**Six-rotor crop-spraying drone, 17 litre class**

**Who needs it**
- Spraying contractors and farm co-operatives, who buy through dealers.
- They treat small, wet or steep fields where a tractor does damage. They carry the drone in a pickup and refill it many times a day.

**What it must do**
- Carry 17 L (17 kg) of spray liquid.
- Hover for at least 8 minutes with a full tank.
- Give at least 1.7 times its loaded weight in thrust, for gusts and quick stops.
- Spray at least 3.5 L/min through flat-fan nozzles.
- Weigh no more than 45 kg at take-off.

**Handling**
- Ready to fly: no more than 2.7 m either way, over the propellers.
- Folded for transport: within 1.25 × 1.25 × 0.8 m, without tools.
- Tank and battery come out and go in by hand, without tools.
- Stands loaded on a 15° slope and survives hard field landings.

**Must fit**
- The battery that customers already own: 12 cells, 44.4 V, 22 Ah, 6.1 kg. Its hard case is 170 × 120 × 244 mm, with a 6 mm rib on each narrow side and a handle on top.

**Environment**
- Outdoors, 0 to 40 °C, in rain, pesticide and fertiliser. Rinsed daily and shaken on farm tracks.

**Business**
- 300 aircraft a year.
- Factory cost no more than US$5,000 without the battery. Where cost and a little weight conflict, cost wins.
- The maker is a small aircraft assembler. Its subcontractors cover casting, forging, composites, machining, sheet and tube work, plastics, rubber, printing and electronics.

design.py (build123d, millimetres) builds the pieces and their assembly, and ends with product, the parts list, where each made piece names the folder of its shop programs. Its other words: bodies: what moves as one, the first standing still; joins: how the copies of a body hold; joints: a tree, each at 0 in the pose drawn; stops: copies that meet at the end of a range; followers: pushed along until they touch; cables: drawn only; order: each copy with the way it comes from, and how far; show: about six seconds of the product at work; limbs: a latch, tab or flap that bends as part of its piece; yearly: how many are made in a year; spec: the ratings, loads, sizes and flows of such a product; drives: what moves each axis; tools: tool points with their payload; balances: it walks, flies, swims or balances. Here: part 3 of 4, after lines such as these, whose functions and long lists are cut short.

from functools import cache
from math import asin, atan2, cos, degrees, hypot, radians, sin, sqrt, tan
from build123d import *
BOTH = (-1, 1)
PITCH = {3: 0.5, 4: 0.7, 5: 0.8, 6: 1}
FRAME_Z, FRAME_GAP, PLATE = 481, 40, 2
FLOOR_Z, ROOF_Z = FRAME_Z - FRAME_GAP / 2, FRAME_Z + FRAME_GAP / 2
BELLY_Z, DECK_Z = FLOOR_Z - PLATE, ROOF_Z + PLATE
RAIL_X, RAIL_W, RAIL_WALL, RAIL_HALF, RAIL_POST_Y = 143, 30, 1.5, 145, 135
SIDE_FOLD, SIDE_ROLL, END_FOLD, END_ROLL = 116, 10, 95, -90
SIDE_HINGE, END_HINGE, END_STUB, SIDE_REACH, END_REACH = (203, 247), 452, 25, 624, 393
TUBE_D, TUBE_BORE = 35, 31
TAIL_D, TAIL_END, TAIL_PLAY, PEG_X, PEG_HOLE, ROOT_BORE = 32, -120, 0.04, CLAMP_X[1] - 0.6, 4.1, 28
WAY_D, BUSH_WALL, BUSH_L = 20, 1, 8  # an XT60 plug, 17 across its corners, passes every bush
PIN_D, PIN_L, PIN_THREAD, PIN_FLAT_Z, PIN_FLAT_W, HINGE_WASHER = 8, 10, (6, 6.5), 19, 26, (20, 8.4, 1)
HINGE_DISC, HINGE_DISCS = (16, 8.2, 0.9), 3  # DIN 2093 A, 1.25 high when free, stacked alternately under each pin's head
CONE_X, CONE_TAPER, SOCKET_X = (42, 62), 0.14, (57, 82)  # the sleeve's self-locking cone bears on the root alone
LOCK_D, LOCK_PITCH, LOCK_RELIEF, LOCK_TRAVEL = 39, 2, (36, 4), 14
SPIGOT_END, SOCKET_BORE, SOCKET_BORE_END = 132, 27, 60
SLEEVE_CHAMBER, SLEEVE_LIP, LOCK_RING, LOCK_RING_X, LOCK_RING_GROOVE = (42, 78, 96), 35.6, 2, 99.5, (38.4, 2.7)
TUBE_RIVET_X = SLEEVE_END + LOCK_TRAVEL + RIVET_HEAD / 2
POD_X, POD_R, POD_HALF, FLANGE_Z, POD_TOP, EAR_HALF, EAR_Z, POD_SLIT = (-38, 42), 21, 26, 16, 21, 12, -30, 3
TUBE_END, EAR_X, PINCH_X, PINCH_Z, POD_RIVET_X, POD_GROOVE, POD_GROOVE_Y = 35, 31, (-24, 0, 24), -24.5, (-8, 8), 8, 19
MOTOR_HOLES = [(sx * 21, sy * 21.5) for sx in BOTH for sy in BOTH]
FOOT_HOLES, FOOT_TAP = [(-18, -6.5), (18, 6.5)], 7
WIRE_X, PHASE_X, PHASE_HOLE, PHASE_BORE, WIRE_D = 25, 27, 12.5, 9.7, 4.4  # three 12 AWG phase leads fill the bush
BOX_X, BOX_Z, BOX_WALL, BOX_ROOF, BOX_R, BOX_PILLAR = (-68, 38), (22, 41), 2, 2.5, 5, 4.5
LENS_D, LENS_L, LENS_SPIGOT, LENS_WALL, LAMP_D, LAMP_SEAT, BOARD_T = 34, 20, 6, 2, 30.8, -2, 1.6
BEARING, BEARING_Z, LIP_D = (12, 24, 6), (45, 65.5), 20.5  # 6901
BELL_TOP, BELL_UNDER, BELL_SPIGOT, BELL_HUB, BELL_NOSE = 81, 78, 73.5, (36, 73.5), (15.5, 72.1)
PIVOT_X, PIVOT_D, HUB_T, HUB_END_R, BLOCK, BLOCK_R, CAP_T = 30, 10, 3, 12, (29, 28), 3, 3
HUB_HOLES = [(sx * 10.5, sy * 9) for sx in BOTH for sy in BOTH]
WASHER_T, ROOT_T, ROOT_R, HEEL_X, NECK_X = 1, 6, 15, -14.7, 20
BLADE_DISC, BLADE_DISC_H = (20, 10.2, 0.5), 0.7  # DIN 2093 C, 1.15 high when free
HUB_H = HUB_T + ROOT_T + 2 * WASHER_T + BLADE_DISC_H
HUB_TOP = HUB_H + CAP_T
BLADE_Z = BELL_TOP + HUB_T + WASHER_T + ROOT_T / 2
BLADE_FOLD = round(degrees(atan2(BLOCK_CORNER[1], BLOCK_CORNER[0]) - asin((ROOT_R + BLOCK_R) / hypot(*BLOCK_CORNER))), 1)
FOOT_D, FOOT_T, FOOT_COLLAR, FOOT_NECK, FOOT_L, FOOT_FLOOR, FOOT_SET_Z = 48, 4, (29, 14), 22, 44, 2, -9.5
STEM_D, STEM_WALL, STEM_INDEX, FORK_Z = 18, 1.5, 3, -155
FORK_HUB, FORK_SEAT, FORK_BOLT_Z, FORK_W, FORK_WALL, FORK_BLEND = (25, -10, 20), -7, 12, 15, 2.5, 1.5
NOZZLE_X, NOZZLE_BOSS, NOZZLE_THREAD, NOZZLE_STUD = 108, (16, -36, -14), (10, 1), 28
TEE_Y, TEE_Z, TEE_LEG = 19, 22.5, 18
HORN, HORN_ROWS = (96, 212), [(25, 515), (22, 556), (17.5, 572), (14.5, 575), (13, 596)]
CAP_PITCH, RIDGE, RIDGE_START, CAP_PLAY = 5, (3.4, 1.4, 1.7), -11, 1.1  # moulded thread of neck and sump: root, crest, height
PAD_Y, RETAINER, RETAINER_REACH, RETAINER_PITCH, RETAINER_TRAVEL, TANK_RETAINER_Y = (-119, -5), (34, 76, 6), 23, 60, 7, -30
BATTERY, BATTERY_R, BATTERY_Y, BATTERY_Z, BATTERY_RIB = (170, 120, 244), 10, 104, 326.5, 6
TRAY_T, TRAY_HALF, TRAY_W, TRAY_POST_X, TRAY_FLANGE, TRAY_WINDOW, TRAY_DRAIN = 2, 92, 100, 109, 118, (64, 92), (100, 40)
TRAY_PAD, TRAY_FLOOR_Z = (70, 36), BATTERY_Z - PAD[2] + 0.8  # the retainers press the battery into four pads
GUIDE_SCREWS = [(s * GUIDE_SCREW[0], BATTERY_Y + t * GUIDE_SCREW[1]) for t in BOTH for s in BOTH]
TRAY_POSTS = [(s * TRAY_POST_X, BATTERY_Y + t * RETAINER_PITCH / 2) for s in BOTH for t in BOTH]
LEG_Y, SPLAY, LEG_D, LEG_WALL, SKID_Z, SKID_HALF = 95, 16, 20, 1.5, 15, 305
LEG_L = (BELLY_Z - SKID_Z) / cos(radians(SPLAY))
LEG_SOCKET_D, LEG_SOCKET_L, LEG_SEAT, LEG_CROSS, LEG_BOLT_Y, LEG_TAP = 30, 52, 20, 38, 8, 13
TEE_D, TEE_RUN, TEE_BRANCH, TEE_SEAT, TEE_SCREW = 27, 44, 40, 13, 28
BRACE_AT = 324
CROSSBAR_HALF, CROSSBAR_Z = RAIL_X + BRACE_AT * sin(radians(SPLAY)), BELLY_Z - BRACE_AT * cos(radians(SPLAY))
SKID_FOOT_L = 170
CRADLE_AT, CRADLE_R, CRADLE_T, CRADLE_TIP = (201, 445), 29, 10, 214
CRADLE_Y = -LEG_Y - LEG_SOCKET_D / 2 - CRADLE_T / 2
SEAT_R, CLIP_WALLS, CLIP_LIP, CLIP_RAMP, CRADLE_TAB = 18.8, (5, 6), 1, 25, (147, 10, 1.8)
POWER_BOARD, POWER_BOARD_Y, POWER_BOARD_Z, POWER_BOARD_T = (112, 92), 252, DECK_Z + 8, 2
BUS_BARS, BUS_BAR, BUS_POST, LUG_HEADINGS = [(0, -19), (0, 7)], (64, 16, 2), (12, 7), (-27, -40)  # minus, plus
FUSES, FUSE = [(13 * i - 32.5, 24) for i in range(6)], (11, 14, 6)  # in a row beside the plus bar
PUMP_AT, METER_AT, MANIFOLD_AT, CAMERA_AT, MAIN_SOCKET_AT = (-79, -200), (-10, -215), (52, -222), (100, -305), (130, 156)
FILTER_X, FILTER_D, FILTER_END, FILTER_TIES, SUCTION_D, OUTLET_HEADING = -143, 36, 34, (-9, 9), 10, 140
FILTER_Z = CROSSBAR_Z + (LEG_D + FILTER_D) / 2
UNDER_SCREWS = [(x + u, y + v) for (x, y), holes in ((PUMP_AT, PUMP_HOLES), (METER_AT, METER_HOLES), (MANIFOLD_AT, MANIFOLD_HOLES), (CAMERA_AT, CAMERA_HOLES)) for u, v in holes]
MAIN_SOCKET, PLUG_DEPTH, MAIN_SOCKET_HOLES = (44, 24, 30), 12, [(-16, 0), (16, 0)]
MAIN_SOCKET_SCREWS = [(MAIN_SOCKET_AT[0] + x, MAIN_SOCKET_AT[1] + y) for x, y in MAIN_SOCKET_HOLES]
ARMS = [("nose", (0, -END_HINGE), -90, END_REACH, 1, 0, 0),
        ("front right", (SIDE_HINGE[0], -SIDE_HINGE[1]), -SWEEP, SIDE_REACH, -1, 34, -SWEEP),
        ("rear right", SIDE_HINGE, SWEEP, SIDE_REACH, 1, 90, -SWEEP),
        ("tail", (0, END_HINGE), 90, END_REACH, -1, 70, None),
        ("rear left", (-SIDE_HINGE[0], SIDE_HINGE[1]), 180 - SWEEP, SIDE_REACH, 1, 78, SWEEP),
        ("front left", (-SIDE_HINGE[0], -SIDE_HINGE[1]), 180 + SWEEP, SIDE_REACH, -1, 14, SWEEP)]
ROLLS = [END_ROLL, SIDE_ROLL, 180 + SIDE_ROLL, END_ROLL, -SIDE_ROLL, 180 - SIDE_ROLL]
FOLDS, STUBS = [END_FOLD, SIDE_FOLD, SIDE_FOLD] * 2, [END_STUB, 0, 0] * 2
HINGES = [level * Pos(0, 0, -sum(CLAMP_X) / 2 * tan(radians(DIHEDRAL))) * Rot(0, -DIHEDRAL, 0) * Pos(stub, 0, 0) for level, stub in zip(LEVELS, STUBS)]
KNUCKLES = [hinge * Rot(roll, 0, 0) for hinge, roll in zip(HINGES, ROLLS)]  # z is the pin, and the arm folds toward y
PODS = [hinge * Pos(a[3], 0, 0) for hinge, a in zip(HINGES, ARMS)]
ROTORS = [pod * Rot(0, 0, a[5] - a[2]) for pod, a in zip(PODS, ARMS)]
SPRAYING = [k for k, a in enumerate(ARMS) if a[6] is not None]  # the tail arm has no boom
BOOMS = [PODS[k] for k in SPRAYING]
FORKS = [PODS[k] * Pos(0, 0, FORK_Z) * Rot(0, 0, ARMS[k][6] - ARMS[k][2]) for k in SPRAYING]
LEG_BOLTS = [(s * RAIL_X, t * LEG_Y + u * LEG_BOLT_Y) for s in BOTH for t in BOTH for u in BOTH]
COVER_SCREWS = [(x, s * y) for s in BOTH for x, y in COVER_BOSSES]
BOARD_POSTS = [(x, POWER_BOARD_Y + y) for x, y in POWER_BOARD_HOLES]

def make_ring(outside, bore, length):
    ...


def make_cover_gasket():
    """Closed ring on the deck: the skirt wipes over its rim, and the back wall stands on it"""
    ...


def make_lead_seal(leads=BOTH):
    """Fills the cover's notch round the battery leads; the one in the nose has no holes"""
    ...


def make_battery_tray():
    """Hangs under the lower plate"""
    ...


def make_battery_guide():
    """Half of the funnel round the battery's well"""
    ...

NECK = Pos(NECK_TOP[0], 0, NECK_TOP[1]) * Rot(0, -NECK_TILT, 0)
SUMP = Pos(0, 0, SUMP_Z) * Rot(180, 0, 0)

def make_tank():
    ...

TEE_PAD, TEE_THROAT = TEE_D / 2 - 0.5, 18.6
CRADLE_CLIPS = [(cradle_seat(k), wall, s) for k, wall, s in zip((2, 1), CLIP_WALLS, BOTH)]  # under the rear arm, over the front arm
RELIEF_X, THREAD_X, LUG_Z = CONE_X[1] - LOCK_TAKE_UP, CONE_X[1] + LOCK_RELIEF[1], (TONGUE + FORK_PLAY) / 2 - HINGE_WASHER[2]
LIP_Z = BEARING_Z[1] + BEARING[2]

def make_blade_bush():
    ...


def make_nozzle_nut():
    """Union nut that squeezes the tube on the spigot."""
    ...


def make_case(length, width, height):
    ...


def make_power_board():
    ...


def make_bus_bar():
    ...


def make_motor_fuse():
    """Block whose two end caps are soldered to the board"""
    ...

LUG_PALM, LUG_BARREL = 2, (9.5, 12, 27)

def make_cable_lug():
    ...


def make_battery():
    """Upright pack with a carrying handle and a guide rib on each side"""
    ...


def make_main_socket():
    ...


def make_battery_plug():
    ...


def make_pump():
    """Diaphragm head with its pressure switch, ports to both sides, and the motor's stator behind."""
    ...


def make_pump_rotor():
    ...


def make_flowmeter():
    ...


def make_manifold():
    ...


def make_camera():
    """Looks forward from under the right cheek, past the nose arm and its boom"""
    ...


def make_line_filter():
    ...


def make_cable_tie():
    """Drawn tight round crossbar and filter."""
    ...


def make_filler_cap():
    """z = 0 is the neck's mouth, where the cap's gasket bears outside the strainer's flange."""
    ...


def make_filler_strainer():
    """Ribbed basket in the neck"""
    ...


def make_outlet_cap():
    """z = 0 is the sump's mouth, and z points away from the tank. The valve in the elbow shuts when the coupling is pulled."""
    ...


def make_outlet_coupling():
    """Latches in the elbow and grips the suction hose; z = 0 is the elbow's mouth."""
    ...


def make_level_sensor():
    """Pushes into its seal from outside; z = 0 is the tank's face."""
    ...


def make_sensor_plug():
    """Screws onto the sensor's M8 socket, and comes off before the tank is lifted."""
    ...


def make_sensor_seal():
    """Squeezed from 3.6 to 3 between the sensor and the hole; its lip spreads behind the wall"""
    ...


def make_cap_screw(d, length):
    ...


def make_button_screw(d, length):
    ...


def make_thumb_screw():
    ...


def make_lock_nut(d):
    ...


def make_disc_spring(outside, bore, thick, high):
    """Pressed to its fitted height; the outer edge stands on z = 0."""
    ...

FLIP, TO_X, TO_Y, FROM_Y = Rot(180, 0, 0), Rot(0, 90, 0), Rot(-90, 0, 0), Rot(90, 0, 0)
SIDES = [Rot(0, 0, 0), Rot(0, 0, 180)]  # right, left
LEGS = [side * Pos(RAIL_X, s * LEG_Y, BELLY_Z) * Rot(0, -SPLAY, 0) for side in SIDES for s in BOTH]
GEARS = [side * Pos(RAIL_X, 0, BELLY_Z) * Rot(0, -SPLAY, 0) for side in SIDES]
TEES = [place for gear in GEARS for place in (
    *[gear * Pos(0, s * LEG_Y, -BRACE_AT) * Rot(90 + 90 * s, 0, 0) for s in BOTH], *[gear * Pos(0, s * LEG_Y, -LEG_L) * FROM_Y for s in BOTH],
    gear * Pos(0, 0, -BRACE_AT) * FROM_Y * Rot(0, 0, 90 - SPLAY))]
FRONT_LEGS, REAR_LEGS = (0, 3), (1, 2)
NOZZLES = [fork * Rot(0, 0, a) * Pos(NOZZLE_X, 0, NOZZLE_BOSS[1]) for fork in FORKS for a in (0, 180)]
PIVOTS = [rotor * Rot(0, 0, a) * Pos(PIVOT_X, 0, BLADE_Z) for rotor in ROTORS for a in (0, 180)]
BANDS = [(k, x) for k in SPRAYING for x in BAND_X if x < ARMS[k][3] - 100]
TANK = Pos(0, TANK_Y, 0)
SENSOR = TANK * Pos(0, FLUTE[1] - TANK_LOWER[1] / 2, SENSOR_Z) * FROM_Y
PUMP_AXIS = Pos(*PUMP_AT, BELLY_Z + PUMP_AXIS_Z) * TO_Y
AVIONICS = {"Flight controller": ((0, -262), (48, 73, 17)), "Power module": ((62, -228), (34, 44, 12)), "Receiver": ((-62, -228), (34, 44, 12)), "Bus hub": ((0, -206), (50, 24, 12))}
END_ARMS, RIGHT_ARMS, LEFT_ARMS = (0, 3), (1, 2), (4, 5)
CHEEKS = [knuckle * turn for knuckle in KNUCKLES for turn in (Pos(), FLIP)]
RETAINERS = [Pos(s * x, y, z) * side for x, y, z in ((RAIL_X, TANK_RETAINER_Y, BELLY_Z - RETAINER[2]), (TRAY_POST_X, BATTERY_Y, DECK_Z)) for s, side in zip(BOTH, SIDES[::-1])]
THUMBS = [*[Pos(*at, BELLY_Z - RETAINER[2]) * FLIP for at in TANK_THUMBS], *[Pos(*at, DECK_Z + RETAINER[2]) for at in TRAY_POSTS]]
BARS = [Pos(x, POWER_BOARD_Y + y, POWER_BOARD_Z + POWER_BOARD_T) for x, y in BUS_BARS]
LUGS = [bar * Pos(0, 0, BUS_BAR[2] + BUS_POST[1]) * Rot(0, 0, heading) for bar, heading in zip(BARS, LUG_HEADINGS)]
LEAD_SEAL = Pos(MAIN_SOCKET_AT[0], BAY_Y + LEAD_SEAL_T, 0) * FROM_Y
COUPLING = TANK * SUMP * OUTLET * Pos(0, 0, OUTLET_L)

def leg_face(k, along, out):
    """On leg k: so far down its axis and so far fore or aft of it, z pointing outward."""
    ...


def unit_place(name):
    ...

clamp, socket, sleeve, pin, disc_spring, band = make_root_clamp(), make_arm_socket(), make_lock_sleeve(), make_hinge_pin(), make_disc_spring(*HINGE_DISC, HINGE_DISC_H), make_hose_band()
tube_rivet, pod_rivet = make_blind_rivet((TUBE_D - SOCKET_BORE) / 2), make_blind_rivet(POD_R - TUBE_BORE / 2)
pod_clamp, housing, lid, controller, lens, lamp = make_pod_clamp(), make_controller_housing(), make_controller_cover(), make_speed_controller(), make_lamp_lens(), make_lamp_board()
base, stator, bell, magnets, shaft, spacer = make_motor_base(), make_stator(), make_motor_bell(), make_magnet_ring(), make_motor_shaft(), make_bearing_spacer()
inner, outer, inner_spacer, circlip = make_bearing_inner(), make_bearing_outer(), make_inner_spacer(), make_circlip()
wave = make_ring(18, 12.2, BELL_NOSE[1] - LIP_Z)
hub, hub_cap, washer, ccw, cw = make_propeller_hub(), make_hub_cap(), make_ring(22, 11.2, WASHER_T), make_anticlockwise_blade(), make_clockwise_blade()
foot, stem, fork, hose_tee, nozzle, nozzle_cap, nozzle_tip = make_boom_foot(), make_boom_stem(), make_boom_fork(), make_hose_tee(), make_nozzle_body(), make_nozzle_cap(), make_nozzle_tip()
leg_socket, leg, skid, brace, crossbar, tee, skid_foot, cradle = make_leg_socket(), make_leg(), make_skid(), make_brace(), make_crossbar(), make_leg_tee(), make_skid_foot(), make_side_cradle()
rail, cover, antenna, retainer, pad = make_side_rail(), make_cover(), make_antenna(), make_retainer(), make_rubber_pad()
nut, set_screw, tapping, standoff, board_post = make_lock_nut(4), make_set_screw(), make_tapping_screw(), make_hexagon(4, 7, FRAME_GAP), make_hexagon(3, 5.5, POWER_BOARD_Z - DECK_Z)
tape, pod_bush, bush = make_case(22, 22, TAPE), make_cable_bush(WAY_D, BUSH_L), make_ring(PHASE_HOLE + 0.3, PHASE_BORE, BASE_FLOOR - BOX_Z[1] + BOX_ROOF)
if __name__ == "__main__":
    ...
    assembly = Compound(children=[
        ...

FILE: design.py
        *[cheek * Pos(TUBE_RIVET_X, 0, TUBE_D / 2) * tube_rivet for cheek in CHEEKS],  # Tube rivet
        *[HINGES[k] * Pos(x, 0, 0) * Location(Plane.YZ) * band for k, x in BANDS],  # Hose band
        *[pod * pod_clamp for pod in PODS],  # Pod clamp
        *[pod * Pos(x, -EAR_HALF, PINCH_Z) * FROM_Y * make_cap_screw(3, 20) for pod in PODS for x in PINCH_X],  # Pinch screw
        *[pod * turn * Pos(x, 0, POD_R) * pod_rivet for pod in PODS for turn in (FROM_Y, TO_Y) for x in POD_RIVET_X],  # Pod rivet
        *[pod * Pos(0, 0, POD_TOP) * lid for pod in PODS],  # Controller cover
        *[pod * Pos(WIRE_X, 0, BOX_Z[0] + 0.5 - BUSH_L) * pod_bush for pod in PODS],  # Pod bush
        *[pod * housing for pod in PODS],  # Controller housing
        *[pod * Pos(0, 0, BOX_Z[1] - BOX_ROOF) * controller for pod in PODS],  # Speed controller
        *[pod * Pos(x, y, FLANGE_Z) * FLIP * make_cap_screw(4, 30) for pod in PODS for x, y in MOTOR_HOLES],  # Motor screw
        *[pod * Pos(POD_X[1], 0, 0) * TO_X * lens for pod in PODS],  # Lamp lens

        *[pod * Pos(POD_X[1] + LAMP_SEAT - BOARD_T, 0, 0) * TO_X * lamp for pod in PODS],  # Lamp board
        *[pod * base for pod in PODS],  # Motor base
        *[pod * Pos(PHASE_X, 0, BOX_Z[1] - BOX_ROOF) * bush for pod in PODS],  # Lead bush
        *[pod * stator for pod in PODS],  # Motor stator
        *[pod * Pos(0, 0, z) * outer for pod in PODS for z in BEARING_Z],  # Bearing outer ring
        *[pod * Pos(0, 0, z) * inner for pod in PODS for z in BEARING_Z],  # Bearing inner ring
        *[pod * Pos(0, 0, BEARING_Z[0] + BEARING[2]) * spacer for pod in PODS],  # Bearing spacer
        *[pod * Pos(0, 0, BEARING_Z[0] + BEARING[2]) * inner_spacer for pod in PODS],  # Inner spacer
        *[rotor * shaft for rotor in ROTORS],  # Motor shaft
        *[rotor * Pos(0, 0, BEARING_Z[0] - 1) * circlip for rotor in ROTORS],  # Shaft circlip
        *[rotor * Pos(0, 0, LIP_Z) * wave for rotor in ROTORS],  # Wave washer
        *[rotor * bell for rotor in ROTORS],  # Motor bell
        *[rotor * magnets for rotor in ROTORS],  # Motor rotor ring
        *[rotor * Pos(0, 0, BELL_TOP) * hub for rotor in ROTORS],  # Propeller hub
        *[rotor * Pos(0, 0, BELL_TOP + HUB_H) * hub_cap for rotor in ROTORS],  # Hub cap
        *[rotor * Pos(x, y, BELL_TOP + HUB_TOP) * make_button_screw(3, 22) for rotor in ROTORS for x, y in HUB_HOLES],  # Hub screw
        *[rotor * Pos(s * PIVOT_X, 0, BELL_TOP + HUB_TOP) * make_ring(15, 5.3, 1.2) for rotor in ROTORS for s in BOTH],  # Pivot washer
        *[rotor * Pos(s * PIVOT_X, 0, BELL_TOP + HUB_TOP + 1.2) * make_button_screw(5, 12) for rotor in ROTORS for s in BOTH],  # Pivot screw
        *[pivot * Pos(0, 0, ROOT_T / 2 + WASHER_T) * make_disc_spring(*BLADE_DISC, BLADE_DISC_H) for pivot in PIVOTS],  # Blade spring washer
        *[pivot * Pos(0, 0, -ROOT_T / 2) * make_blade_bush() for pivot in PIVOTS],  # Blade bush
        *[pivot * Pos(0, 0, z) * washer for pivot in PIVOTS for z in (-ROOT_T / 2 - WASHER_T, ROOT_T / 2)],  # Friction washer
        *[PIVOTS[2 * k + i] * ccw for k in (0, 2, 4) for i in (0, 1)],  # Anticlockwise propeller blade
        *[PIVOTS[2 * k + i] * cw for k in (1, 3, 5) for i in (0, 1)],  # Clockwise propeller blade
        *[pod * Pos(0, 0, EAR_Z) * foot for pod in BOOMS],  # Boom foot
        *[pod * Pos(x, y, EAR_Z - FOOT_T) * FLIP * make_button_screw(4, 10) for pod in BOOMS for x, y in FOOT_HOLES],  # Boom screw
        *[pod * Pos(STEM_D / 2 + 4.7, 0, EAR_Z + FOOT_SET_Z) * TO_X * set_screw for pod in BOOMS],  # Stem set screw
        *[place * Pos(0, 0, FORK_SEAT) * stem for place in FORKS],  # Boom stem
        *[place * fork for place in FORKS],  # Boom fork
        *[place * Pos(0, TEE_Y, TEE_Z) * hose_tee for place in FORKS],  # Hose tee
        *[place * Pos(0, FORK_HUB[0] / 2 + 3.2, FORK_BOLT_Z) * TO_Y * make_button_screw(4, 35) for place in FORKS],  # Fork bolt
        *[place * Pos(0, -FORK_HUB[0] / 2, FORK_BOLT_Z) * FROM_Y * nut for place in FORKS],  # Fork nut
        *[place * nozzle for place in NOZZLES],  # Nozzle body
        *[place * nozzle_cap for place in NOZZLES],  # Nozzle cap
        *[place * nozzle_tip for place in NOZZLES],  # Nozzle tip
        *[place * make_nozzle_nut() for place in NOZZLES],  # Nozzle nut
        *[place * leg_socket for place in LEGS],  # Leg socket
        *[Pos(*at, DECK_Z) * make_button_screw(5, 55) for at in LEG_BOLTS],  # Leg bolt
        *[place * leg for place in LEGS],  # Leg
        *[leg_face(k, LEG_CROSS, LEG_SOCKET_D / 2 + CRADLE_T) * make_cap_screw(4, 50) for k in FRONT_LEGS],  # Cradle bolt
        *[leg_face(k, LEG_CROSS, LEG_SOCKET_D / 2) * make_button_screw(4, 40) for k in REAR_LEGS],  # Socket bolt
        *[leg_face(k, LEG_CROSS, -LEG_SOCKET_D / 2) * nut for k in range(4)],  # Socket nut
        Pos(0, -LEG_Y - LEG_SOCKET_D / 2, 0) * FROM_Y * cradle,  # Side cradle-1
        Pos(0, -LEG_Y - LEG_SOCKET_D / 2 - CRADLE_T, 0) * SIDES[1] * FROM_Y * cradle,  # Side cradle-2
        *[place * tee for place in TEES],  # Leg tee
        *[place * Pos(TEE_PAD, y, 0) * TO_X * make_button_screw(3, 35) for place in TEES for y in (0, TEE_SCREW)],  # Tee screw
        *[place * Pos(-TEE_PAD, y, 0) * Rot(0, -90, 0) * make_lock_nut(3) for place in TEES for y in (0, TEE_SCREW)],  # Tee nut
        *[gear * Pos(0, 0, -BRACE_AT) * FROM_Y * brace for gear in GEARS],  # Brace
        *[gear * Pos(0, 0, -LEG_L) * FROM_Y * skid for gear in GEARS],  # Skid
        *[gear * Pos(0, s * SKID_HALF, -LEG_L) * turn * skid_foot for gear in GEARS for s, turn in zip(BOTH, (FROM_Y, TO_Y))],  # Skid foot
        Pos(0, 0, CROSSBAR_Z) * Rot(0, -90, 0) * crossbar,  # Crossbar-1
        *[side * cover for side in SIDES[::-1]],  # Cover
        *[Pos(*at, ROOF_Z) * FLIP * tapping for at in COVER_SCREWS],  # Cover screw
        *[side * Pos(0, 0, DECK_Z) * make_cover_gasket() for side in SIDES[::-1]],  # Cover gasket
        LEAD_SEAL * make_lead_seal(),  # Lead seal-1
        SIDES[1] * LEAD_SEAL * make_lead_seal(()),  # Notch plug-1
        *[Pos(s * HORN[0], -HORN[1], 0) * antenna for s in BOTH],  # Satellite antenna
        *[Pos(s * HORN[0], HORN[1], 0) * antenna for s in BOTH],  # Radio antenna
        TANK * make_tank(),  # Tank-1
        TANK * NECK * make_filler_strainer(),  # Filler strainer-1
        TANK * NECK * make_filler_cap(),  # Filler cap-1
        TANK * SUMP * make_outlet_cap(),  # Outlet cap-1
        COUPLING * make_outlet_coupling(),  # Outlet coupling-1
        SENSOR * make_sensor_seal(),  # Sensor seal-1
        SENSOR * make_level_sensor(),  # Level sensor-1
        SENSOR * make_sensor_plug(),  # Sensor plug-1
        *[Pos(s * RAIL_X, y, DECK_Z) * pad for s in BOTH for y in PAD_Y],  # Rubber pad
        *[Pos(s * TRAY_PAD[0], BATTERY_Y + t * TRAY_PAD[1], TRAY_FLOOR_Z) * pad for s in BOTH for t in BOTH],  # Rubber pad
        *[place * retainer for place in RETAINERS],  # Retainer
        *[place * make_ring(9, 4.3, 0.5) for place in THUMBS],  # Thumb screw washer
        *[place * Pos(0, 0, 0.5) * make_thumb_screw() for place in THUMBS],  # Thumb screw
        *[Pos(0, BATTERY_Y, DECK_Z) * side * make_battery_guide() for side in SIDES[::-1]],  # Battery guide
        *[Pos(*at, ROOF_Z) * FLIP * tapping for at in GUIDE_SCREWS],  # Guide screw
        Pos(0, BATTERY_Y, 0) * make_battery_tray(),  # Battery tray-1
        *[Pos(*at, BELLY_Z - TRAY_T) * FLIP * make_button_screw(4, 10) for at in TRAY_POSTS],  # Tray screw with thread lock
        Pos(0, BATTERY_Y, BATTERY_Z) * make_battery(),  # Battery-1
        Pos(*MAIN_SOCKET_AT, DECK_Z) * make_main_socket(),  # Main socket-1
        *[Pos(*at, ROOF_Z) * FLIP * make_button_screw(4, 8) for at in MAIN_SOCKET_SCREWS],  # Main socket screw
        Pos(*MAIN_SOCKET_AT, DECK_Z + MAIN_SOCKET[2]) * make_battery_plug(),  # Battery plug-1
        *[bar * make_bus_bar() for bar in BARS],  # Bus bar
        *[Pos(x, POWER_BOARD_Y + y, POWER_BOARD_Z + POWER_BOARD_T) * make_motor_fuse() for x, y in FUSES],  # Motor fuse
        *[lug * make_cable_lug() for lug in LUGS],  # Cable lug
        *[lug * Pos(0, 0, LUG_PALM) * make_button_screw(6, 8) for lug in LUGS],  # Terminal screw
        Pos(0, POWER_BOARD_Y, POWER_BOARD_Z) * make_power_board(),  # Distribution board-1
        *[Pos(*at, DECK_Z) * board_post for at in BOARD_POSTS],  # Board post
        *[Pos(*at, POWER_BOARD_Z + POWER_BOARD_T) * make_button_screw(3, 5) for at in BOARD_POSTS],  # Board screw
        *[Pos(*at, ROOF_Z) * FLIP * make_button_screw(3, 5) for at in BOARD_POSTS],  # Post screw
        *[Pos(*at, DECK_Z) * tape for at, _ in AVIONICS.values()],  # Damping pad
        unit_place("Flight controller") * make_case(*AVIONICS["Flight controller"][1]),  # Flight controller-1
        unit_place("Power module") * make_case(*AVIONICS["Power module"][1]),  # Power module-1
        unit_place("Receiver") * make_case(*AVIONICS["Receiver"][1]),  # Receiver-1
        unit_place("Bus hub") * make_case(*AVIONICS["Bus hub"][1]),  # Bus hub-1
        Pos(*PUMP_AT, BELLY_Z) * make_pump(),  # Pump-1
        PUMP_AXIS * make_pump_rotor(),  # Pump rotor-1
        Pos(*METER_AT, BELLY_Z) * make_flowmeter(),  # Flowmeter-1
        Pos(*MANIFOLD_AT, BELLY_Z) * make_manifold(),  # Manifold-1
        Pos(*CAMERA_AT, BELLY_Z) * make_camera(),  # Camera-1
        *[Pos(*at, BELLY_Z - 4) * FLIP * make_button_screw(4, 8) for at in UNDER_SCREWS],  # Unit screw
        Pos(FILTER_X, 0, FILTER_Z) * TO_X * make_line_filter(),  # Line filter-1
        *[Pos(FILTER_X + x, 0, CROSSBAR_Z) * Location(Plane.YZ) * make_cable_tie() for x in FILTER_TIES],  # Cable tie
    ])

# ---------------------------------------------------------------- product

BLACK = "black anodised"


def made(name, material, finish, **more):
    return {name: {"folder": name.lower().replace(" ", "_"), "material": material, "finish": finish, **more}}


def bought(name, what, material=None, finish=None, grams=None, **more):
    return {name: {"bought": what, **{k: v for k, v in (("material", material), ("finish", finish), ("grams", grams)) if v}, **more}}


def thread(male, d, pitch, start, end):
    return {"male": male, "d": d, "pitch": pitch, "from": list(start), "to": list(end)}


def copy(name, k=0, each=1):
    """The names of the k-th set of so many copies."""
    return [f"{name}-{k * each + i + 1}" for i in range(each)]


def one(name, k=0):
    return f"{name}-{k + 1}"


def at(place, x=0, y=0, z=0):
    return [round(v, 4) for v in (place * Pos(x, y, z)).position]


def way(place, x=0, y=0, z=0):
    return [round(v, 6) for v in ((place * Pos(x, y, z)).position - place.position).normalized()]


def put(copies, direction=None, travel=20, **more):
    return {"put": [copies] if isinstance(copies, str) else copies, **({"from": list(direction), "travel": travel} if direction else {}), **more}


def of_kind(k, *names):
    return next(one(name, arms.index(k)) for name, arms in zip(names, (END_ARMS, RIGHT_ARMS, LEFT_ARMS)) if k in arms)


def root_of(k):
    return of_kind(k, "Arm root", "Right arm root", "Left arm root")


def tube_of(k):
    return of_kind(k, "Short arm tube", "Right long arm tube", "Left long arm tube")


def blades_of(k):
    return copy("Anticlockwise propeller blade" if ARMS[k][4] > 0 else "Clockwise propeller blade", k // 2, 2)


def bands_of(k):
    return [one("Hose band", i) for i, (arm, _) in enumerate(BANDS) if arm == k]


STAINLESS = dict(finish="stainless steel")
NOZZLE_UNIT = "anti-drip spray nozzle M10x1, 110 degree flat fan, 0.4 L/min"
MOTOR_UNIT = "frameless brushless outrunner motor 8120, 100 KV, 36 slots 42 poles, sensorless, 48 V 80 A"
PUMP_UNIT = "diaphragm pump with brushless motor 44 V 60 W, 5 L/min, 10 bar, with driver"
PLUG_UNIT = "two-pole anti-spark battery connector with 12 mm contacts for 25 mm2 leads, 250 A, 400 A for 30 s"
OUTLET_UNIT = "tank outlet cap 46 mm with EPDM gasket, swivel elbow and self-closing quick coupling, push-in for 10 mm tube"
LONG_TUBE = f"roll-wrapped carbon fibre tube 35 x 31, cut to {SIDE_REACH + TUBE_END - SOCKET_X[1]}, notched and drilled"
PIECES = {
    **made("Lower plate", "aluminium 7075-T6", BLACK), **made("Upper plate", "aluminium 7075-T6", BLACK), **made("Side rail", "aluminium 6063-T6", BLACK),
    **made("Root clamp", "aluminium 6061-T6", BLACK), **made("Cover", "ASA", "#e8b418 plastic"),
    **made("Tank", "HDPE", "#f1eef0 plastic"),
    **made("Battery tray", "aluminium 5052-H32", BLACK), **made("Retainer", "acetal (POM)", "black plastic"), **made("Rubber pad", "rubber EPDM", "black rubber"),
    **made("Arm socket", "aluminium 7075-T6", BLACK, threads=[thread(True, LOCK_D, LOCK_PITCH, (SOCKET_X[1], 0, 0), (THREAD_X, 0, 0))]),
    **made("Lock sleeve", "aluminium 7075-T6", BLACK, threads=[thread(False, LOCK_D, LOCK_PITCH, (CONE_X[1], 0, 0), (SLEEVE_CHAMBER[1], 0, 0))]),
    **made("Arm root", "aluminium 7075-T6", BLACK), **made("Right arm root", "aluminium 7075-T6", BLACK), **made("Left arm root", "aluminium 7075-T6", BLACK),
    **made("Hose band", "TPU", "black plastic"), **made("Battery guide", "PA12", "black plastic"),
    **made("Cover gasket", "foam", "black foam"), **made("Lead seal", "foam", "black foam"), **made("Notch plug", "foam", "black foam"),  # closed-cell EPDM
    **made("Pod clamp", "aluminium 6061-T6", "anodised aluminium"), **made("Controller housing", "aluminium 6061-T6", "anodised aluminium"),
    **made("Controller cover", "aluminium 5052-H32", "anodised aluminium"), **made("Lamp lens", "PC", "clear"), **made("Lamp board", "FR4", "#18c060 plastic"),
    **made("Motor base", "aluminium 6061-T6", "anodised aluminium"), **made("Motor bell", "aluminium 6061-T6", BLACK),
    **made("Motor shaft", "stainless steel 303", "stainless steel"), **made("Bearing spacer", "aluminium 6061-T6", "aluminium"), **made("Inner spacer", "aluminium 6061-T6", "aluminium"),
    **made("Propeller hub", "aluminium 7075-T6", BLACK), **made("Hub cap", "aluminium 7075-T6", BLACK),
    **made("Anticlockwise propeller blade", "PA6-GF30", "black plastic"), **made("Clockwise propeller blade", "PA6-GF30", "black plastic"),
    **made("Boom foot", "aluminium 6061-T6", BLACK), **made("Boom stem", "aluminium 6061-T6", BLACK), **made("Boom fork", "PA6-GF30", "black plastic"),
    **made("Leg socket", "aluminium 6061-T6", BLACK), **made("Leg", "aluminium 6061-T6", BLACK), **made("Skid", "aluminium 6061-T6", BLACK),
    **made("Brace", "aluminium 6061-T6", BLACK), **made("Crossbar", "aluminium 6061-T6", BLACK), **made("Leg tee", "PA6-GF30", "black plastic"),
    **made("Side cradle", "acetal (POM)", "black plastic"), **made("Distribution board", "FR4", "black plastic"),
    **bought("Short arm tube", f"roll-wrapped carbon fibre tube 35 x 31, cut to {END_REACH + TUBE_END - SOCKET_X[1]}, notched and drilled", "carbon fibre", "#1c1c1e plastic", 110),
    **bought("Right long arm tube", f"{LONG_TUBE}, right", "carbon fibre", "#1c1c1e plastic", 184), **bought("Left long arm tube", f"{LONG_TUBE}, left", "carbon fibre", "#1c1c1e plastic", 184),
    **bought("Tube rivet", "blind rivet 3.2 x 8, dome, stainless, grip 3.5 to 5", "stainless steel 304", "blackened steel", 0.7, set=True),
    **bought("Pod rivet", "blind rivet 3.2 x 10, dome, stainless, grip 5 to 7", "stainless steel 304", "stainless steel", 0.8, set=True),
    **bought("Hinge friction washer", "fibre friction washer 8.4 x 20 x 1", "phenolic laminate", "black plastic", 0.4),
    **bought("Disc spring", "disc spring DIN 2093 A, 16 x 8.2 x 0.9, 1010 N, stainless", "stainless spring steel 301", "stainless steel", 1.05),
    **bought("Sleeve friction ring", f"ORING {TUBE_D}x{LOCK_RING}", "rubber EPDM", "black rubber"),
    **bought("Blade bush", "knurled brass bush for moulding in, 10 x 12 x 6", "brass C360", "brass", 1.8),
    **bought("Pivot washer", "large washer ISO 7093 M5, 5.3 x 15 x 1.2, stainless", "stainless steel 304", "stainless steel", 1.5),
    **bought("Motor stator", MOTOR_UNIT, "copper", "copper", 330), **bought("Motor rotor ring", MOTOR_UNIT, "steel", "black paint", 130),
    **bought("Bearing outer ring", "BEARING 6901"), **bought("Bearing inner ring", "BEARING 6901"),
    **bought("Shaft circlip", "shaft circlip DIN 471 12 x 1, groove 11.5 x 1.1", "stainless spring steel 301", "stainless steel", 0.5),
    **bought("Wave washer", "bearing preload wave washer for a 12 mm shaft, free height 1.5, 25 N", "stainless spring steel 301", "stainless steel", 0.2),
    **bought("Friction washer", "ptfe washer 11.2 x 22 x 1", "PTFE", "white plastic", 0.6),
    **bought("Blade spring washer", "disc spring DIN 2093 C, 20 x 10.2 x 0.5, 254 N, stainless", "stainless spring steel 301", "stainless steel", 0.91),
    **bought("Speed controller", "potted field-oriented speed controller (ESC) 12S 80 A, with 12 V lamp output", "FR4", "black plastic", 65),
    **bought("Nozzle body", NOZZLE_UNIT, "acetal (POM)", "black plastic", 20, threads=[thread(True, *NOZZLE_THREAD, (0, 0, NOZZLE_STUD), (0, 0, 0))]),
    **bought("Nozzle nut", "union nut M10x1 for 6 x 4 tube", "acetal (POM)", "black plastic", 0.5, threads=[thread(False, *NOZZLE_THREAD, (0, 0, NOZZLE_STUD - 5), (0, 0, NOZZLE_STUD))]),
    **bought("Nozzle cap", NOZZLE_UNIT, "acetal (POM)", "#1d7a58 plastic", 7), **bought("Nozzle tip", NOZZLE_UNIT, "acetal (POM)", "#c8402a plastic", 2),
    **bought("Hose tee", "push-in tee 6 mm with mounting lug", "acetal (POM)", "black plastic", 7),
    **bought("Skid foot", "closed skid sleeve 20 x 30 x 175", "rubber EPDM", "#3a3c3a rubber", 40),
    **bought("Filler cap", "vented tank cap 82 mm with EPDM gasket", "PP", "#1f4fa8 plastic", 45),
    **bought("Filler strainer", "basket strainer for an 82 mm neck, 150 micron", "PP", "black plastic", 15),
    **bought("Outlet cap", OUTLET_UNIT, "PP", "#e9e8d8 plastic", 27), **bought("Outlet coupling", OUTLET_UNIT, "PP", "#e9e8d8 plastic", 4),
    **bought("Sensor plug", "sealed sensor connector M8, 3 pins", "PA6", "black plastic", 3, threads=[thread(False, 8, 1, (0, 0, 8.5), (0, 0, 13))]),
    **bought("Level sensor", "push-in liquid level switch, stem 12, 5 V, with M8 socket", "PP", "black plastic", 12, threads=[thread(True, 8, 1, (0, 0, 13), (0, 0, 8))]),
    **bought("Sensor seal", "compression grommet for an 18 mm hole and a 12 mm stem", "rubber EPDM", "black rubber", 2),
    **bought("Line filter", "in-line filter 120 micron, push-in for 10 mm tube", "PP", "black plastic", 30), **bought("Cable tie", "UV-stabilised black nylon strap tie, 4.8 wide, 200 long", "PA6", "black plastic", 1.45),
    **bought("Pump", PUMP_UNIT, "PA6-GF30", "black plastic", 300), **bought("Pump rotor", PUMP_UNIT, "steel", "black paint", 50),
    **bought("Flowmeter", "pulse flowmeter 0.2 to 6 L/min, 5 V", "acetal (POM)", "black plastic", 40),
    **bought("Manifold", "push-in manifold, 8 mm to 5 x 6 mm", "acetal (POM)", "black plastic", 25),
    **bought("Camera", "sealed 4K camera module 12 V 2 W", "ABS", "black plastic", 40),
    **bought("Battery", "lithium battery pack in a hard case, 12S 44.4 V 22 Ah, with protection and thermistor", "ABS", "#b9bcc0 plastic", 6100),
    **bought("Main socket", PLUG_UNIT, "PA6", "black plastic", 48, threads=[thread(False, 4, PITCH[4], (x, y, 0), (x, y, 8)) for x, y in MAIN_SOCKET_HOLES]),
    **bought("Battery plug", PLUG_UNIT, "PA6", "black plastic", 52),
    **bought("Bus bar", "tinned copper bus bar 64 x 16 x 2 with M6 terminal, for soldering to a board", "copper", "tinned copper", 23,
             threads=[thread(False, 6, PITCH[6], (0, 0, BUS_BAR[2] + BUS_POST[1]), (0, 0, BUS_BAR[2]))]),
    **bought("Cable lug", "tubular cable lug 25 mm2, M6, tinned copper", "copper", "tinned copper", 9),
    **bought("Motor fuse", "surface-mount power fuse 80 A, 75 V DC, 14 x 11 x 6", "copper", "tinned copper", 4),
    **bought("Flight controller", "agricultural flight controller with IMU and barometer, 5 V 3 W", "aluminium 6061-T6", "black paint", 90),
    **bought("Power module", "fused power module 12S to 5 V 3 A and 12 V 2 A", "aluminium 6061-T6", "black paint", 40),
    **bought("Receiver", "2.4 GHz control and video receiver 12 V 3 W", "ABS", "black plastic", 25), **bought("Bus hub", "CAN bus interface module 5 V 0.5 W", "ABS", "black plastic", 18),
    **bought("Satellite antenna", "GNSS helix antenna with receiver and compass, 5 V", "ABS", "black plastic", 20), **bought("Radio antenna", "2.4 GHz antenna", "ABS", "black plastic", 10),
    **bought("Grommet", "rubber grommet for a 25 mm hole, 25 x 19, 2 mm panel", "rubber EPDM", "black rubber", 3, flexible=True),
    **bought("Edge trim", "rubber edge trim for 1.5 mm sheet, cut to 36", "rubber EPDM", "black rubber", 0.6),
    **bought("Hinge bush", "silicone cable bush 20.3 x 18 x 8", "silicone", "black rubber", 0.6), **bought("Tail bush", "silicone cable bush 28.3 x 26 x 8", "silicone", "black rubber", 0.9),
    **bought("Lead bush", "silicone cable bush 12.8 x 9.7 x 9", "silicone", "black rubber", 0.6), **bought("Pod bush", "silicone cable bush 20.3 x 18 x 8", "silicone", "black rubber", 0.6),
    **bought("Damping pad", "double-sided foam tape pad 22 x 22 x 2", "foam", "grey foam", 0.3),
    **bought("Standoff", "hexagon standoff M4 x 40, female-female, 7 across flats, aluminium", "aluminium 6061-T6", BLACK, 3.5, threads=[thread(False, 4, PITCH[4], (0, 0, 0), (0, 0, FRAME_GAP))]),
    **bought("Board post", "brass board spacer M3 x 8, tapped through", "brass C360", "brass", 1, threads=[thread(False, 3, PITCH[3], (0, 0, 0), (0, 0, POWER_BOARD_Z - DECK_Z))]),
    **bought("Steel standoff", "hexagon standoff M4 x 40, female-female, 7 across flats, stainless", "stainless steel 303", "stainless steel", 10, threads=[thread(False, 4, PITCH[4], (0, 0, 0), (0, 0, FRAME_GAP))]),
    **bought("Thumb screw", "knurled thumb screw M4 x 20, with collar and nylon locking patch, head 16 x 9.5, stainless", "stainless steel 303", "stainless steel", 9, threads=[thread(True, 4, PITCH[4], (0, 0, 0), (0, 0, -20))]),
    **bought("Rivet nut", "blind rivet nut M4, flat head, sheet 0.5-3, stainless", "stainless steel 304", "stainless steel", 1.4, threads=[thread(False, 4, PITCH[4], (0, 0, -5.5), (0, 0, -10))]),
    **bought("Stem set screw", "cone point set screw ISO 4027 M4 x 6, stainless", "stainless steel 304", "stainless steel", 0.4, threads=[thread(True, 4, PITCH[4], (0, 0, 0), (0, 0, -4.2))]),
    **bought("Rail spacer", "aluminium round spacer M5 x 40, plain, outside 8", "aluminium 6061-T6", "aluminium", 3),
    **bought("Hinge pin", "low-head shoulder screw 8 x 10, M6, stainless", "stainless steel 303", "blackened steel", 7.8, threads=[thread(True, 6, PITCH[6], (0, 0, 0), (0, 0, -PIN_THREAD[1]))]),
    **bought("Clinch nut", "self-clinching nut M4, precipitation-hardened stainless, for sheet to 90 HRB", "stainless steel 420", "stainless steel", 0.7, threads=[thread(False, 4, PITCH[4], (0, 0, -0.9), (0, 0, 2))]),
    **{name: {"bought": what, **STAINLESS} for name, what in {
        "Belly screw with thread lock": "ISO7380 M4x10", "Deck screw with thread lock": "ISO7380 M4x10", "Tray screw with thread lock": "ISO7380 M4x10",
        "Terminal screw": "ISO7380 M6x8", "Cradle bolt": "ISO4762 M4x50", "Tee nut": "ISO10511 M3", "Main socket screw": "ISO7380 M4x8", "Boom screw": "ISO7380 M4x10",
        "Clamp bolt": "ISO4762 M4x50", "Clamp screw": "ISO7380 M4x6", "Peg screw": "ISO7380 M4x8", "Unit screw": "ISO7380 M4x8", "Fork bolt": "ISO7380 M4x35", "Socket bolt": "ISO7380 M4x40",
        "Leg bolt": "ISO7380 M5x55", "Pivot screw": "ISO7380 M5x12", "Hub screw": "ISO7380 M3x22", "Tee screw": "ISO7380 M3x35", "Board screw": "ISO7380 M3x5", "Post screw": "ISO7380 M3x5",
        "Pinch screw": "ISO4762 M3x20", "Motor screw": "ISO4762 M4x30", "Guide screw": "TAPPING 3.5x13", "Cover screw": "TAPPING 3.5x13",
        "Clamp nut": "ISO10511 M4", "Fork nut": "ISO10511 M4", "Socket nut": "ISO10511 M4", "Thumb screw washer": "DIN137 M4"}.items()},
}

ON_ARM = {"Arm socket": 1, "Hinge pin": 2, "Hinge friction washer": 2, "Disc spring": 2 * HINGE_DISCS, "Tube rivet": 2, "Pod clamp": 1, "Pinch screw": 3, "Pod rivet": 4, "Controller cover": 1, "Controller housing": 1,
          "Speed controller": 1, "Motor screw": 4, "Lamp lens": 1, "Lamp board": 1, "Motor base": 1, "Lead bush": 1, "Pod bush": 1, "Motor stator": 1, "Bearing outer ring": 2, "Bearing spacer": 1}
ON_BOOM = {"Boom foot": 1, "Boom screw": 2, "Stem set screw": 1, "Boom stem": 1, "Boom fork": 1, "Hose tee": 1, "Fork bolt": 1, "Fork nut": 1, "Nozzle body": 2, "Nozzle cap": 2, "Nozzle tip": 2, "Nozzle nut": 2}
ON_ROTOR = {"Bearing inner ring": 2, "Inner spacer": 1, "Motor shaft": 1, "Shaft circlip": 1, "Wave washer": 1, "Motor bell": 1, "Motor rotor ring": 1, "Propeller hub": 1, "Hub cap": 1, "Hub screw": 4,
            "Pivot screw": 2, "Pivot washer": 2, "Blade spring washer": 2, "Friction washer": 4}
UNLOCKED = 360 * LOCK_TRAVEL / LOCK_PITCH
PARTNERS, HALF_FOLD = {1: 2, 5: 4}, 72  # on each side the rear arm swings part of the way, the front arm over it into the cradle, and then the rear arm home
BLADES_PASSING, BLADES_HOME = [0, 15, -30, 0, 30, -15], [0, 15, -60, 0, 60, -15]
ZENITH, NADIR = (0, 0, 1), (0, 0, -1)
bodies, joints, stops, joins, drives, limbs, followers = {"frame": ["Lower plate-1"], "pump rotor": ["Pump rotor-1"]}, [], [], [], [], [], []


def stowed(k, swings=BLADES_HOME):
    """Arm k ready to fold: sleeve run back, both blades folded together and swung to the side that will face outward."""
    name, _, heading, _, hand, blades, _ = ARMS[k]
    return {f"{name} rotor": hand * ((heading + 90 + swings[k] - blades) % 360), f"{name} blade 1": 90, f"{name} blade 2": -90, f"{name} lock": UNLOCKED}


def before_fold(k):
    for front, rear in PARTNERS.items():
        if k in (front, rear):
            other, fold, swings = (rear, HALF_FOLD, BLADES_PASSING) if k == front else (front, SIDE_FOLD, BLADES_HOME)
            return {**stowed(front), **stowed(rear, swings), f"{ARMS[other][0]} fold": fold}
    return stowed(k)

for k, (name, _, _, _, hand, _, _) in enumerate(ARMS):
    knuckle, pod, root, bushes = KNUCKLES[k], PODS[k], root_of(k), copy("Hinge bush", k, 2)
    bodies[f"{name} arm"] = [tube_of(k), bushes[1], *bands_of(k), *[c for piece, n in ON_ARM.items() for c in copy(piece, k, n)]]
    bodies[f"{name} sleeve"] = [one("Lock sleeve", k), one("Sleeve friction ring", k)]
    bodies[f"{name} rotor"] = [c for piece, n in ON_ROTOR.items() for c in copy(piece, k, n)]
    if k in SPRAYING:
        bodies[f"{name} arm"] += [c for piece, n in ON_BOOM.items() for c in copy(piece, SPRAYING.index(k), n)]
    joints += [
        # Two stacks of disc springs press the friction washers, which are picked from 0.95, 1 and 1.05 thick to a light push fit in the channel.
        {"name": f"{name} fold", "type": "hinge", "on": "frame", "moves": f"{name} arm", "at": at(knuckle), "axis": way(knuckle, z=1), "range": [0, FOLDS[k]],
         "after": before_fold(k), "holds_by": [one("Hinge friction washer", 2 * k), root]},
        {"name": f"{name} lock", "type": "screw", "on": f"{name} arm", "moves": f"{name} sleeve", "at": at(knuckle), "axis": way(knuckle, x=1), "pitch": LOCK_PITCH, "range": [0, UNLOCKED],
         "holds_by": [one("Sleeve friction ring", k), tube_of(k)]},
        {"name": f"{name} rotor", "type": "hinge", "on": f"{name} arm", "moves": f"{name} rotor", "at": at(pod, z=BLADE_Z), "axis": way(pod, z=hand)}]
    stops += [{"joint": f"{name} fold", "at": end, "between": [one("Arm socket", k), root]} for end in (0, FOLDS[k])]
    stops += [{"joint": f"{name} lock", "at": end, "between": [one("Lock sleeve", k), other]} for end, other in ((0, root), (UNLOCKED, one("Tube rivet", 2 * k)))]
    drives.append({"joint": f"{name} rotor", "by": [one("Motor stator", k), one("Motor rotor ring", k)], "rated": 3.5, "peak": 5.5, "speed": 24000, "brake": False})
    for i, blade in enumerate(blades_of(k)):
        joint, bush = f"{name} blade {i + 1}", one("Blade bush", 2 * k + i)
        bodies[joint] = [blade, bush]
        joints.append({"name": joint, "type": "hinge", "on": f"{name} rotor", "moves": joint, "at": at(PIVOTS[2 * k + i]), "axis": way(pod, z=1), "range": [-BLADE_FOLD, BLADE_FOLD],
                       "holds_by": [one("Friction washer", 4 * k + 2 * i + 1), blade]})
        stops += [{"joint": joint, "at": s * BLADE_FOLD, "between": [blade, one("Propeller hub", k)]} for s in BOTH]
        joins.append([blade, bush, "overmould"])
    joins += [*[[c, root, "clamp"] for c in copy("Root clamp", k, 2)], [one("Tail bush", k), root, "glue"], [bushes[0], root, "glue"], [bushes[1], one("Arm socket", k), "glue"],
              [one("Arm socket", k), tube_of(k), "glue"], [one("Pod clamp", k), tube_of(k), "clamp"], *[[c, tube_of(k), "press"] for c in bands_of(k)],
              [one("Lamp lens", k), one("Pod clamp", k), "glue"], [one("Lamp board", k), one("Lamp lens", k), "glue"], [one("Speed controller", k), one("Controller housing", k), "glue"],
              [one("Motor stator", k), one("Motor base", k), "glue"], [one("Motor rotor ring", k), one("Motor bell", k), "glue"], [one("Motor shaft", k), one("Motor bell", k), "press"],
              *[[c, one("Motor base", k), "press"] for c in copy("Bearing outer ring", k, 2)],
              [one("Shaft circlip", k), one("Motor shaft", k), "snap"], [one("Lead bush", k), one("Motor base", k), "press"], [one("Pod bush", k), one("Pod clamp", k), "press"]]
for side, arms in enumerate(((2, 1), (4, 5))):
    for k, ((x, z), wall, s) in zip(arms, CRADLE_CLIPS):
        name, cradle = f"{ARMS[k][0]} clip", one("Side cradle", side)
        low, high = sorted((z + s * 0.1, z + s * (SEAT_R + wall + 1)))
        limbs.append({"name": name, "of": cradle, "box": [[x - SEAT_R - wall - 1, low, -1], [x + 25, high, CRADLE_T + 1]],
                      "at": at(SIDES[side], x - SEAT_R - wall / 2, CRADLE_Y * (1 - 2 * side), z), "axis": way(SIDES[side], y=-s), "range": [0, 6]})
        followers.append({"joint": name, "between": [cradle, tube_of(k)], "toward": -1})
for i, name in enumerate(("left tank retainer", "right tank retainer", "left battery retainer", "right battery retainer")):
    bodies[name] = [one("Retainer", i)]
    joints.append({"name": name, "type": "slide", "on": "frame", "moves": name, "at": at(RETAINERS[i]), "axis": way(RETAINERS[i], x=1), "range": [0, RETAINER_TRAVEL],
                   "holds_by": [one("Thumb screw washer", 2 * i), one("Retainer", i)]})
    stops += [{"joint": name, "at": end, "between": [one("Retainer", i), one("Thumb screw", 2 * i)]} for end in (0, RETAINER_TRAVEL)]
CAPS = {"filler": (["Filler cap-1"], NECK), "drain": (["Outlet cap-1", "Outlet coupling-1"], SUMP)}
for name, (cap, mouth) in CAPS.items():
    bodies[f"{name} cap"] = cap[:1]
    joints.append({"name": name, "type": "screw", "on": "frame", "moves": f"{name} cap", "at": at(TANK * mouth), "axis": way(mouth, z=1), "pitch": CAP_PITCH, "range": [0, 1080], "comes_out": True})
bodies["coupling"] = ["Outlet coupling-1"]
joints += [{"name": "coupling", "type": "slide", "on": "drain cap", "moves": "coupling", "at": at(COUPLING), "axis": way(COUPLING, z=1), "range": [0, 14], "comes_out": True,
            "holds_by": ["Outlet coupling-1", "Outlet cap-1"]},
           {"name": "pump", "type": "hinge", "on": "frame", "moves": "pump rotor", "at": at(PUMP_AXIS), "axis": [0, 1, 0]}]
drives.append({"joint": "pump", "by": ["Pump-1", "Pump rotor-1"], "rated": 0.15, "peak": 0.3, "speed": 18000, "brake": False})
# Skid feet, hose bands and cable bushes are soft, and are stretched on or squeezed in by hand, not pressed
joins += [*[[one("Skid foot", i), one("Skid", i // 2), "press"] for i in range(4)], *[[one("Rubber pad", i), "Upper plate-1" if i < 4 else "Battery tray-1", "glue"] for i in range(8)],
          *[[one(kind, i), one("Cover", k), "glue"] for k, kind in enumerate(("Satellite antenna", "Radio antenna")) for i in (0, 1)],
          *[[one("Damping pad", i), other, "glue"] for i, unit in enumerate(AVIONICS) for other in ("Upper plate-1", one(unit))],
          *[[one("Grommet", i), "Upper plate-1" if i < 4 else "Lower plate-1", "snap"] for i in range(5)], *[[one("Edge trim", i), one("Side rail", i // 2), "glue"] for i in range(4)],
          *[[c, "Lower plate-1", "press"] for c in copy("Clinch nut", 0, 8)], *[[one("Rivet nut", i), one("Side rail", i // 2), "crimp"] for i in range(4)],
          *[[c, "Upper plate-1", "glue"] for c in copy("Cover gasket", 0, 2)], ["Notch plug-1", "Cover gasket-1", "glue"], ["Lead seal-1", "Cover gasket-2", "glue"],
          *[[c, "Distribution board-1", "solder"] for c in [*copy("Bus bar", 0, 2), *copy("Motor fuse", 0, 6)]], *[[c, other, "tie"] for c in copy("Cable tie", 0, 2) for other in ("Crossbar-1", "Line filter-1")],
          ["Sensor seal-1", "Tank-1", "snap"], ["Level sensor-1", "Sensor seal-1", "press"],
          ["Filler strainer-1", "Tank-1", "rests"], *[["Tank-1", c, "rests"] for c in copy("Rubber pad", 0, 4)],
          ["Battery plug-1", "Main socket-1", "press"]]  # held by its sprung contacts, and pulled by hand


def motor_steps(k):
    pod = PODS[k]
    up, down = way(pod, z=1), way(pod, z=-1)
    bearing = [[one("Bearing outer ring", 2 * k + i), one("Bearing inner ring", 2 * k + i)] for i in (0, 1)]
    return [{"group": f"bell {k + 1}", "steps": [put(one("Motor bell", k)), put(one("Motor shaft", k), up, 45), put(one("Motor rotor ring", k), down, 35)]},
            {"group": f"housing {k + 1}", "steps": [put(one("Controller housing", k)), put(one("Speed controller", k), down)]},
            {"group": f"lamp {k + 1}", "steps": [put(one("Lamp lens", k)), put(one("Lamp board", k), way(pod, x=-1))]},
            {"group": f"pod {k + 1}", "steps": [
                put(one("Motor base", k)), put(one("Lead bush", k), down), put(bearing[1], down, 35), put(one("Bearing spacer", k), down, 35), put(one("Inner spacer", k), down, 35),
                put(bearing[0], down), put(one("Motor stator", k), up, 30),
                put(one("Wave washer", k), up), put(f"@bell {k + 1}", up, 45), put(one("Shaft circlip", k), down), put(f"@housing {k + 1}", down), put(one("Controller cover", k), down),
                put(one("Pod bush", k), down), put(one("Pod clamp", k), down), put(copy("Motor screw", k, 4), down, 60), put(f"@lamp {k + 1}", way(pod, x=1))]}]


def boom_steps(k):
    fork = FORKS[k]
    nozzles = [put([one(part, 2 * k + i) for part in ("Nozzle body", "Nozzle cap", "Nozzle tip")], way(fork, z=-1), 40) for i in (0, 1)]
    return [{"group": f"boom {k + 1}", "steps": [put(one("Boom fork", k)), *nozzles, put(copy("Nozzle nut", k, 2), way(fork, z=1)), put(one("Boom stem", k), way(fork, z=1), 35),
                                                 put(one("Hose tee", k), way(fork, y=1)), put(one("Fork bolt", k), way(fork, y=1), 40), put(one("Fork nut", k), way(fork, y=-1))]}]


def root_steps(k):
    hinge = HINGES[k]
    return [{"group": f"root {k + 1}", "steps": [put(root_of(k)), put(one("Hinge bush", 2 * k), way(hinge, x=1), 90), put(one("Tail bush", k), way(hinge, x=-1)),
                                                 *[put(c, way(hinge, x=-1), 70) for c in copy("Root clamp", k, 2)]]},
            put(f"@root {k + 1}", ZENITH, 50), put([one("Clamp screw", k), one("Peg screw", k)], NADIR)]


def arm_steps(k):
    hinge, knuckle, reach = HINGES[k], KNUCKLES[k], ARMS[k][3]
    out, down = way(hinge, x=1), way(hinge, z=-1)

    def both_cheeks(piece, each=1):
        return [put(c, way(CHEEKS[i], z=1)) for i in (2 * k, 2 * k + 1) for c in copy(piece, i, each)]
    steps = [{"group": f"arm {k + 1}", "steps": [put(one("Arm socket", k)), put(one("Hinge bush", 2 * k + 1), out, SPIGOT_END), put(tube_of(k), out, 70)]},
             put(f"@arm {k + 1}", out, 70), put(copy("Hinge friction washer", k, 2), way(knuckle, y=1), 35), *both_cheeks("Disc spring", HINGE_DISCS), *both_cheeks("Hinge pin"),
             {"group": f"sleeve {k + 1}", "steps": [put(one("Lock sleeve", k)), put(one("Sleeve friction ring", k), out)]}, put(f"@sleeve {k + 1}", out, reach),
             *both_cheeks("Tube rivet"), *[put(c, out, reach) for c in bands_of(k)], *motor_steps(k), put(f"@pod {k + 1}", out, 80), put(copy("Pinch screw", k, 3), way(hinge, y=-1), 25),
             *[put(copy("Pod rivet", 2 * k + i, 2), way(hinge, y=s)) for i, s in enumerate(BOTH)]]
    if k in SPRAYING:
        b = SPRAYING.index(k)
        steps += [put(one("Boom foot", b), down), put(copy("Boom screw", b, 2), down), *boom_steps(b), put(f"@boom {b + 1}", down, 50), put(one("Stem set screw", b), out)]
    return steps


def propeller_steps(k):
    up, washers = way(PODS[k], z=1), copy("Friction washer", k, 4)
    blades = [step for blade, bush in zip(blades_of(k), copy("Blade bush", k, 2)) for step in ({"group": f"bushed {blade}", "steps": [put(blade), put(bush, up)]}, put(f"@bushed {blade}", up))]
    return [{"group": f"propeller {k + 1}", "steps": [put(one("Propeller hub", k)), put(washers[::2], up), *blades, put(washers[1::2], up), put(copy("Blade spring washer", k, 2), up),
                                                      put(one("Hub cap", k), up), put(copy("Pivot washer", k, 2), up), put(copy("Pivot screw", k, 2), up)]},
            put(f"@propeller {k + 1}", up), put(copy("Hub screw", k, 4), up, 25)]


def gear_steps(g):
    gear, tees, legs = GEARS[g], copy("Leg tee", g, 5), (2 * g, 2 * g + 1)
    up, ahead, astern = way(gear, z=1), way(gear, y=-1), way(gear, y=1)
    return [{"group": f"brace {g + 1}", "steps": [put(one("Brace", g)), put(tees[4], ahead, 110), put(tees[0], ahead, 35), put(tees[1], astern, 35)]},
            {"group": f"gear {g + 1}", "steps": [
                put(one("Skid", g)), put(tees[2], ahead, SKID_HALF), put(tees[3], astern, SKID_HALF), put(copy("Leg", g, 2), up, 35), put(f"@brace {g + 1}", up, BRACE_AT + 20),
                put(one("Skid foot", 2 * g), ahead, SKID_FOOT_L + 5), put(one("Skid foot", 2 * g + 1), astern, SKID_FOOT_L + 5),
                put(copy("Leg socket", g, 2), up, 40), put(one("Side cradle", g), (0, -1, 0), 10),
                *[put(one("Cradle bolt" if k in FRONT_LEGS else "Socket bolt", g), way(leg_face(k, 0, 1), z=1), 50) for k in legs], *[put(one("Socket nut", k), way(leg_face(k, 0, -1), z=1)) for k in legs]]}]


order = [
    put("Lower plate-1"), put(["Grommet-5", *copy("Clinch nut", 0, 8)], ZENITH),
    *[step for i in (0, 1) for step in (
        {"group": f"rail {i + 1}", "steps": [put(one("Side rail", i)), put(copy("Rivet nut", i, 2), NADIR), *[put(c, (0, -s, 0)) for c, s in zip(copy("Edge trim", i, 2), BOTH)]]}, put(f"@rail {i + 1}", ZENITH))],
    put([*copy("Standoff", 0, 10), *copy("Steel standoff", 0, 4), *copy("Rail spacer", 0, 8)], ZENITH, 45), put(copy("Belly screw with thread lock", 0, 10), NADIR),
    {"group": "tray", "steps": [put("Battery tray-1"), put(copy("Rubber pad", 1, 4), ZENITH, 140)]}, put("@tray", NADIR), put(copy("Tray screw with thread lock", 0, 4), NADIR),
    *[step for k in range(6) for step in root_steps(k)],
    {"group": "deck", "steps": [put("Upper plate-1"), put([*copy("Grommet", 0, 4), *copy("Board post", 0, 4), *copy("Battery guide", 0, 2), "Main socket-1"], ZENITH),
                                put([*copy("Post screw", 0, 4), *copy("Guide screw", 0, 4), *copy("Main socket screw", 0, 2)], NADIR)]}, put("@deck", ZENITH),
    put(copy("Deck screw with thread lock", 0, 10), ZENITH), put(copy("Clamp bolt", 0, 24), ZENITH, 55), put(copy("Clamp nut", 0, 24), NADIR),
    put([*copy("Damping pad", 0, 4), *copy("Rubber pad", 0, 4), *copy("Cover gasket", 0, 2)], ZENITH), put([*[one(unit) for unit in AVIONICS], "Lead seal-1", "Notch plug-1"], ZENITH),
    {"group": "board", "steps": [put("Distribution board-1"), put([*copy("Bus bar", 0, 2), *copy("Motor fuse", 0, 6)], ZENITH)]}, put("@board", ZENITH), put([*copy("Board screw", 0, 4), *copy("Cable lug", 0, 2)], ZENITH),
    put(copy("Terminal screw", 0, 2), ZENITH),
    put(["Pump-1", "Pump rotor-1", "Flowmeter-1", "Manifold-1"], NADIR),  # joined by their two short tubes
    put("Camera-1", NADIR), put(copy("Unit screw", 0, 8), NADIR),
    *[step for i, side in enumerate((NADIR, ZENITH)) for step in (put(copy("Retainer", i, 2), side), put(copy("Thumb screw washer", i, 4), side), put(copy("Thumb screw", i, 4), side, 25))],
    *gear_steps(0), *gear_steps(1), {"group": "landing gear", "steps": [
        put("Crossbar-1"), put("@gear 1", (1, 0, 0), 35), put("@gear 2", (-1, 0, 0), 35),
        *[put(one(piece, i), way(TEES[i // 2], x=s), 35) for i in range(2 * len(TEES)) for piece, s in (("Tee screw", 1), ("Tee nut", -1))],
        put("Line filter-1", ZENITH), put(copy("Cable tie", 0, 2), in_place="tied")]},
    put("@landing gear", NADIR, 70), put(copy("Leg bolt", 0, 8), ZENITH, 60),
    *[step for k in range(6) for step in arm_steps(k)],
    *[step for k, kind in enumerate(("Satellite antenna", "Radio antenna")) for step in (  # once every lead is plugged in
        {"group": f"cover {k + 1}", "steps": [put(one("Cover", k)), put(copy(kind, 0, 2), NADIR, 140)]}, put(f"@cover {k + 1}", ZENITH, 80))], put(copy("Cover screw", 0, 8), NADIR, 60),
    {"group": "tank", "steps": [put("Tank-1"), put("Filler strainer-1", way(NECK, z=1), 60), *[put(cap, way(mouth, z=1), lead=CAP_PITCH, at=at(TANK * mouth)) for cap, mouth in CAPS.values()],
                                put("Sensor seal-1", (0, -1, 0)), put("Level sensor-1", (0, -1, 0), 30)]},
    *[put(load, ZENITH, travel, aside={c: [s * RETAINER_TRAVEL, 0, 0] for c, s in zip(copy("Retainer", i, 2), BOTH)}) for i, (load, travel) in enumerate((("@tank", 370), ("Battery-1", 200)))],
    put("Sensor plug-1", (0, -1, 0)), *[step for k in range(6) for step in propeller_steps(k)], put("Battery plug-1", ZENITH)]


def cable(d, finish, *points):
    """points: (x, y, z) on the frame, or (body, (x, y, z)); the cable passes each on its way from the one before to the next."""
    spots = [(p[0], Vector(p[1])) if isinstance(p[0], str) else ("frame", Vector(p)) for p in points]
    runs = [(b[1] - a[1]).normalized() for a, b in zip(spots, spots[1:])]
    ways = [runs[0], *[(a + b).normalized() for a, b in zip(runs, runs[1:])], runs[-1]]
    return {"d": d, "finish": finish, "through": [[body, [round(v, 2) for v in p], [round(v, 3) for v in w]] for (body, p), w in zip(spots, ways)]}


def on_arm(k, place, *points):
    return [(f"{ARMS[k][0]} arm", at(place, *p)) for p in points]


def along_arm(k, s):
    """From the root's tail through the hinge, in two loose turns that pay out as the arm folds, and up to the speed controller. s: the side that the lead keeps to."""
    steps, pitch, r, tail, board = 6, 70, 8, TAIL_END - STUBS[k], BOX_Z[1] - BOX_ROOF - 5
    angles = [radians(ROLLS[k] + (720 - ROLLS[k]) * i / (2 * steps)) for i in range(2 * steps + 1)]
    slack = [(150 + pitch * i / steps, s * r * cos(angle), s * r * sin(angle)) for i, angle in enumerate(angles)]
    rise = [(WIRE_X - 24 + 24 * sin(radians(angle)), 3 * s, 17 - 24 * cos(radians(angle))) for angle in (0, 30, 60, 90)]
    return [*[at(HINGES[k], x, 3 * s, 0) for x in (tail - 8, tail + 10)], *[at(KNUCKLES[k], x, 3 * s, 0) for x in (-45, -24)], *on_arm(k, KNUCKLES[k], (24, 3 * s, 0), (65, 3 * s, 0), (125, 6 * s, 0)),
            *on_arm(k, HINGES[k], *slack, (315, 4 * s, 0), (330, 3 * s, 0)), *on_arm(k, PODS[k], (-30, 3 * s, -6), *rise, (WIRE_X, 3 * s, board))]


def through_rail(s, inner, z):
    """Through the side rail from tail to nose, inboard or outboard of the leg bolts."""
    x = s * (RAIL_X + (-8.7 if inner else 8.7))
    mouth = [(s * 100, 168 if inner else 170, z), (s * 122, 160 if inner else 165, z), (x, RAIL_HALF - 2, z), (x, 120, z)]
    return [*mouth, *[(u, -v + (8 if abs(u) < 110 else 0), w) for u, v, w in mouth[::-1]]]
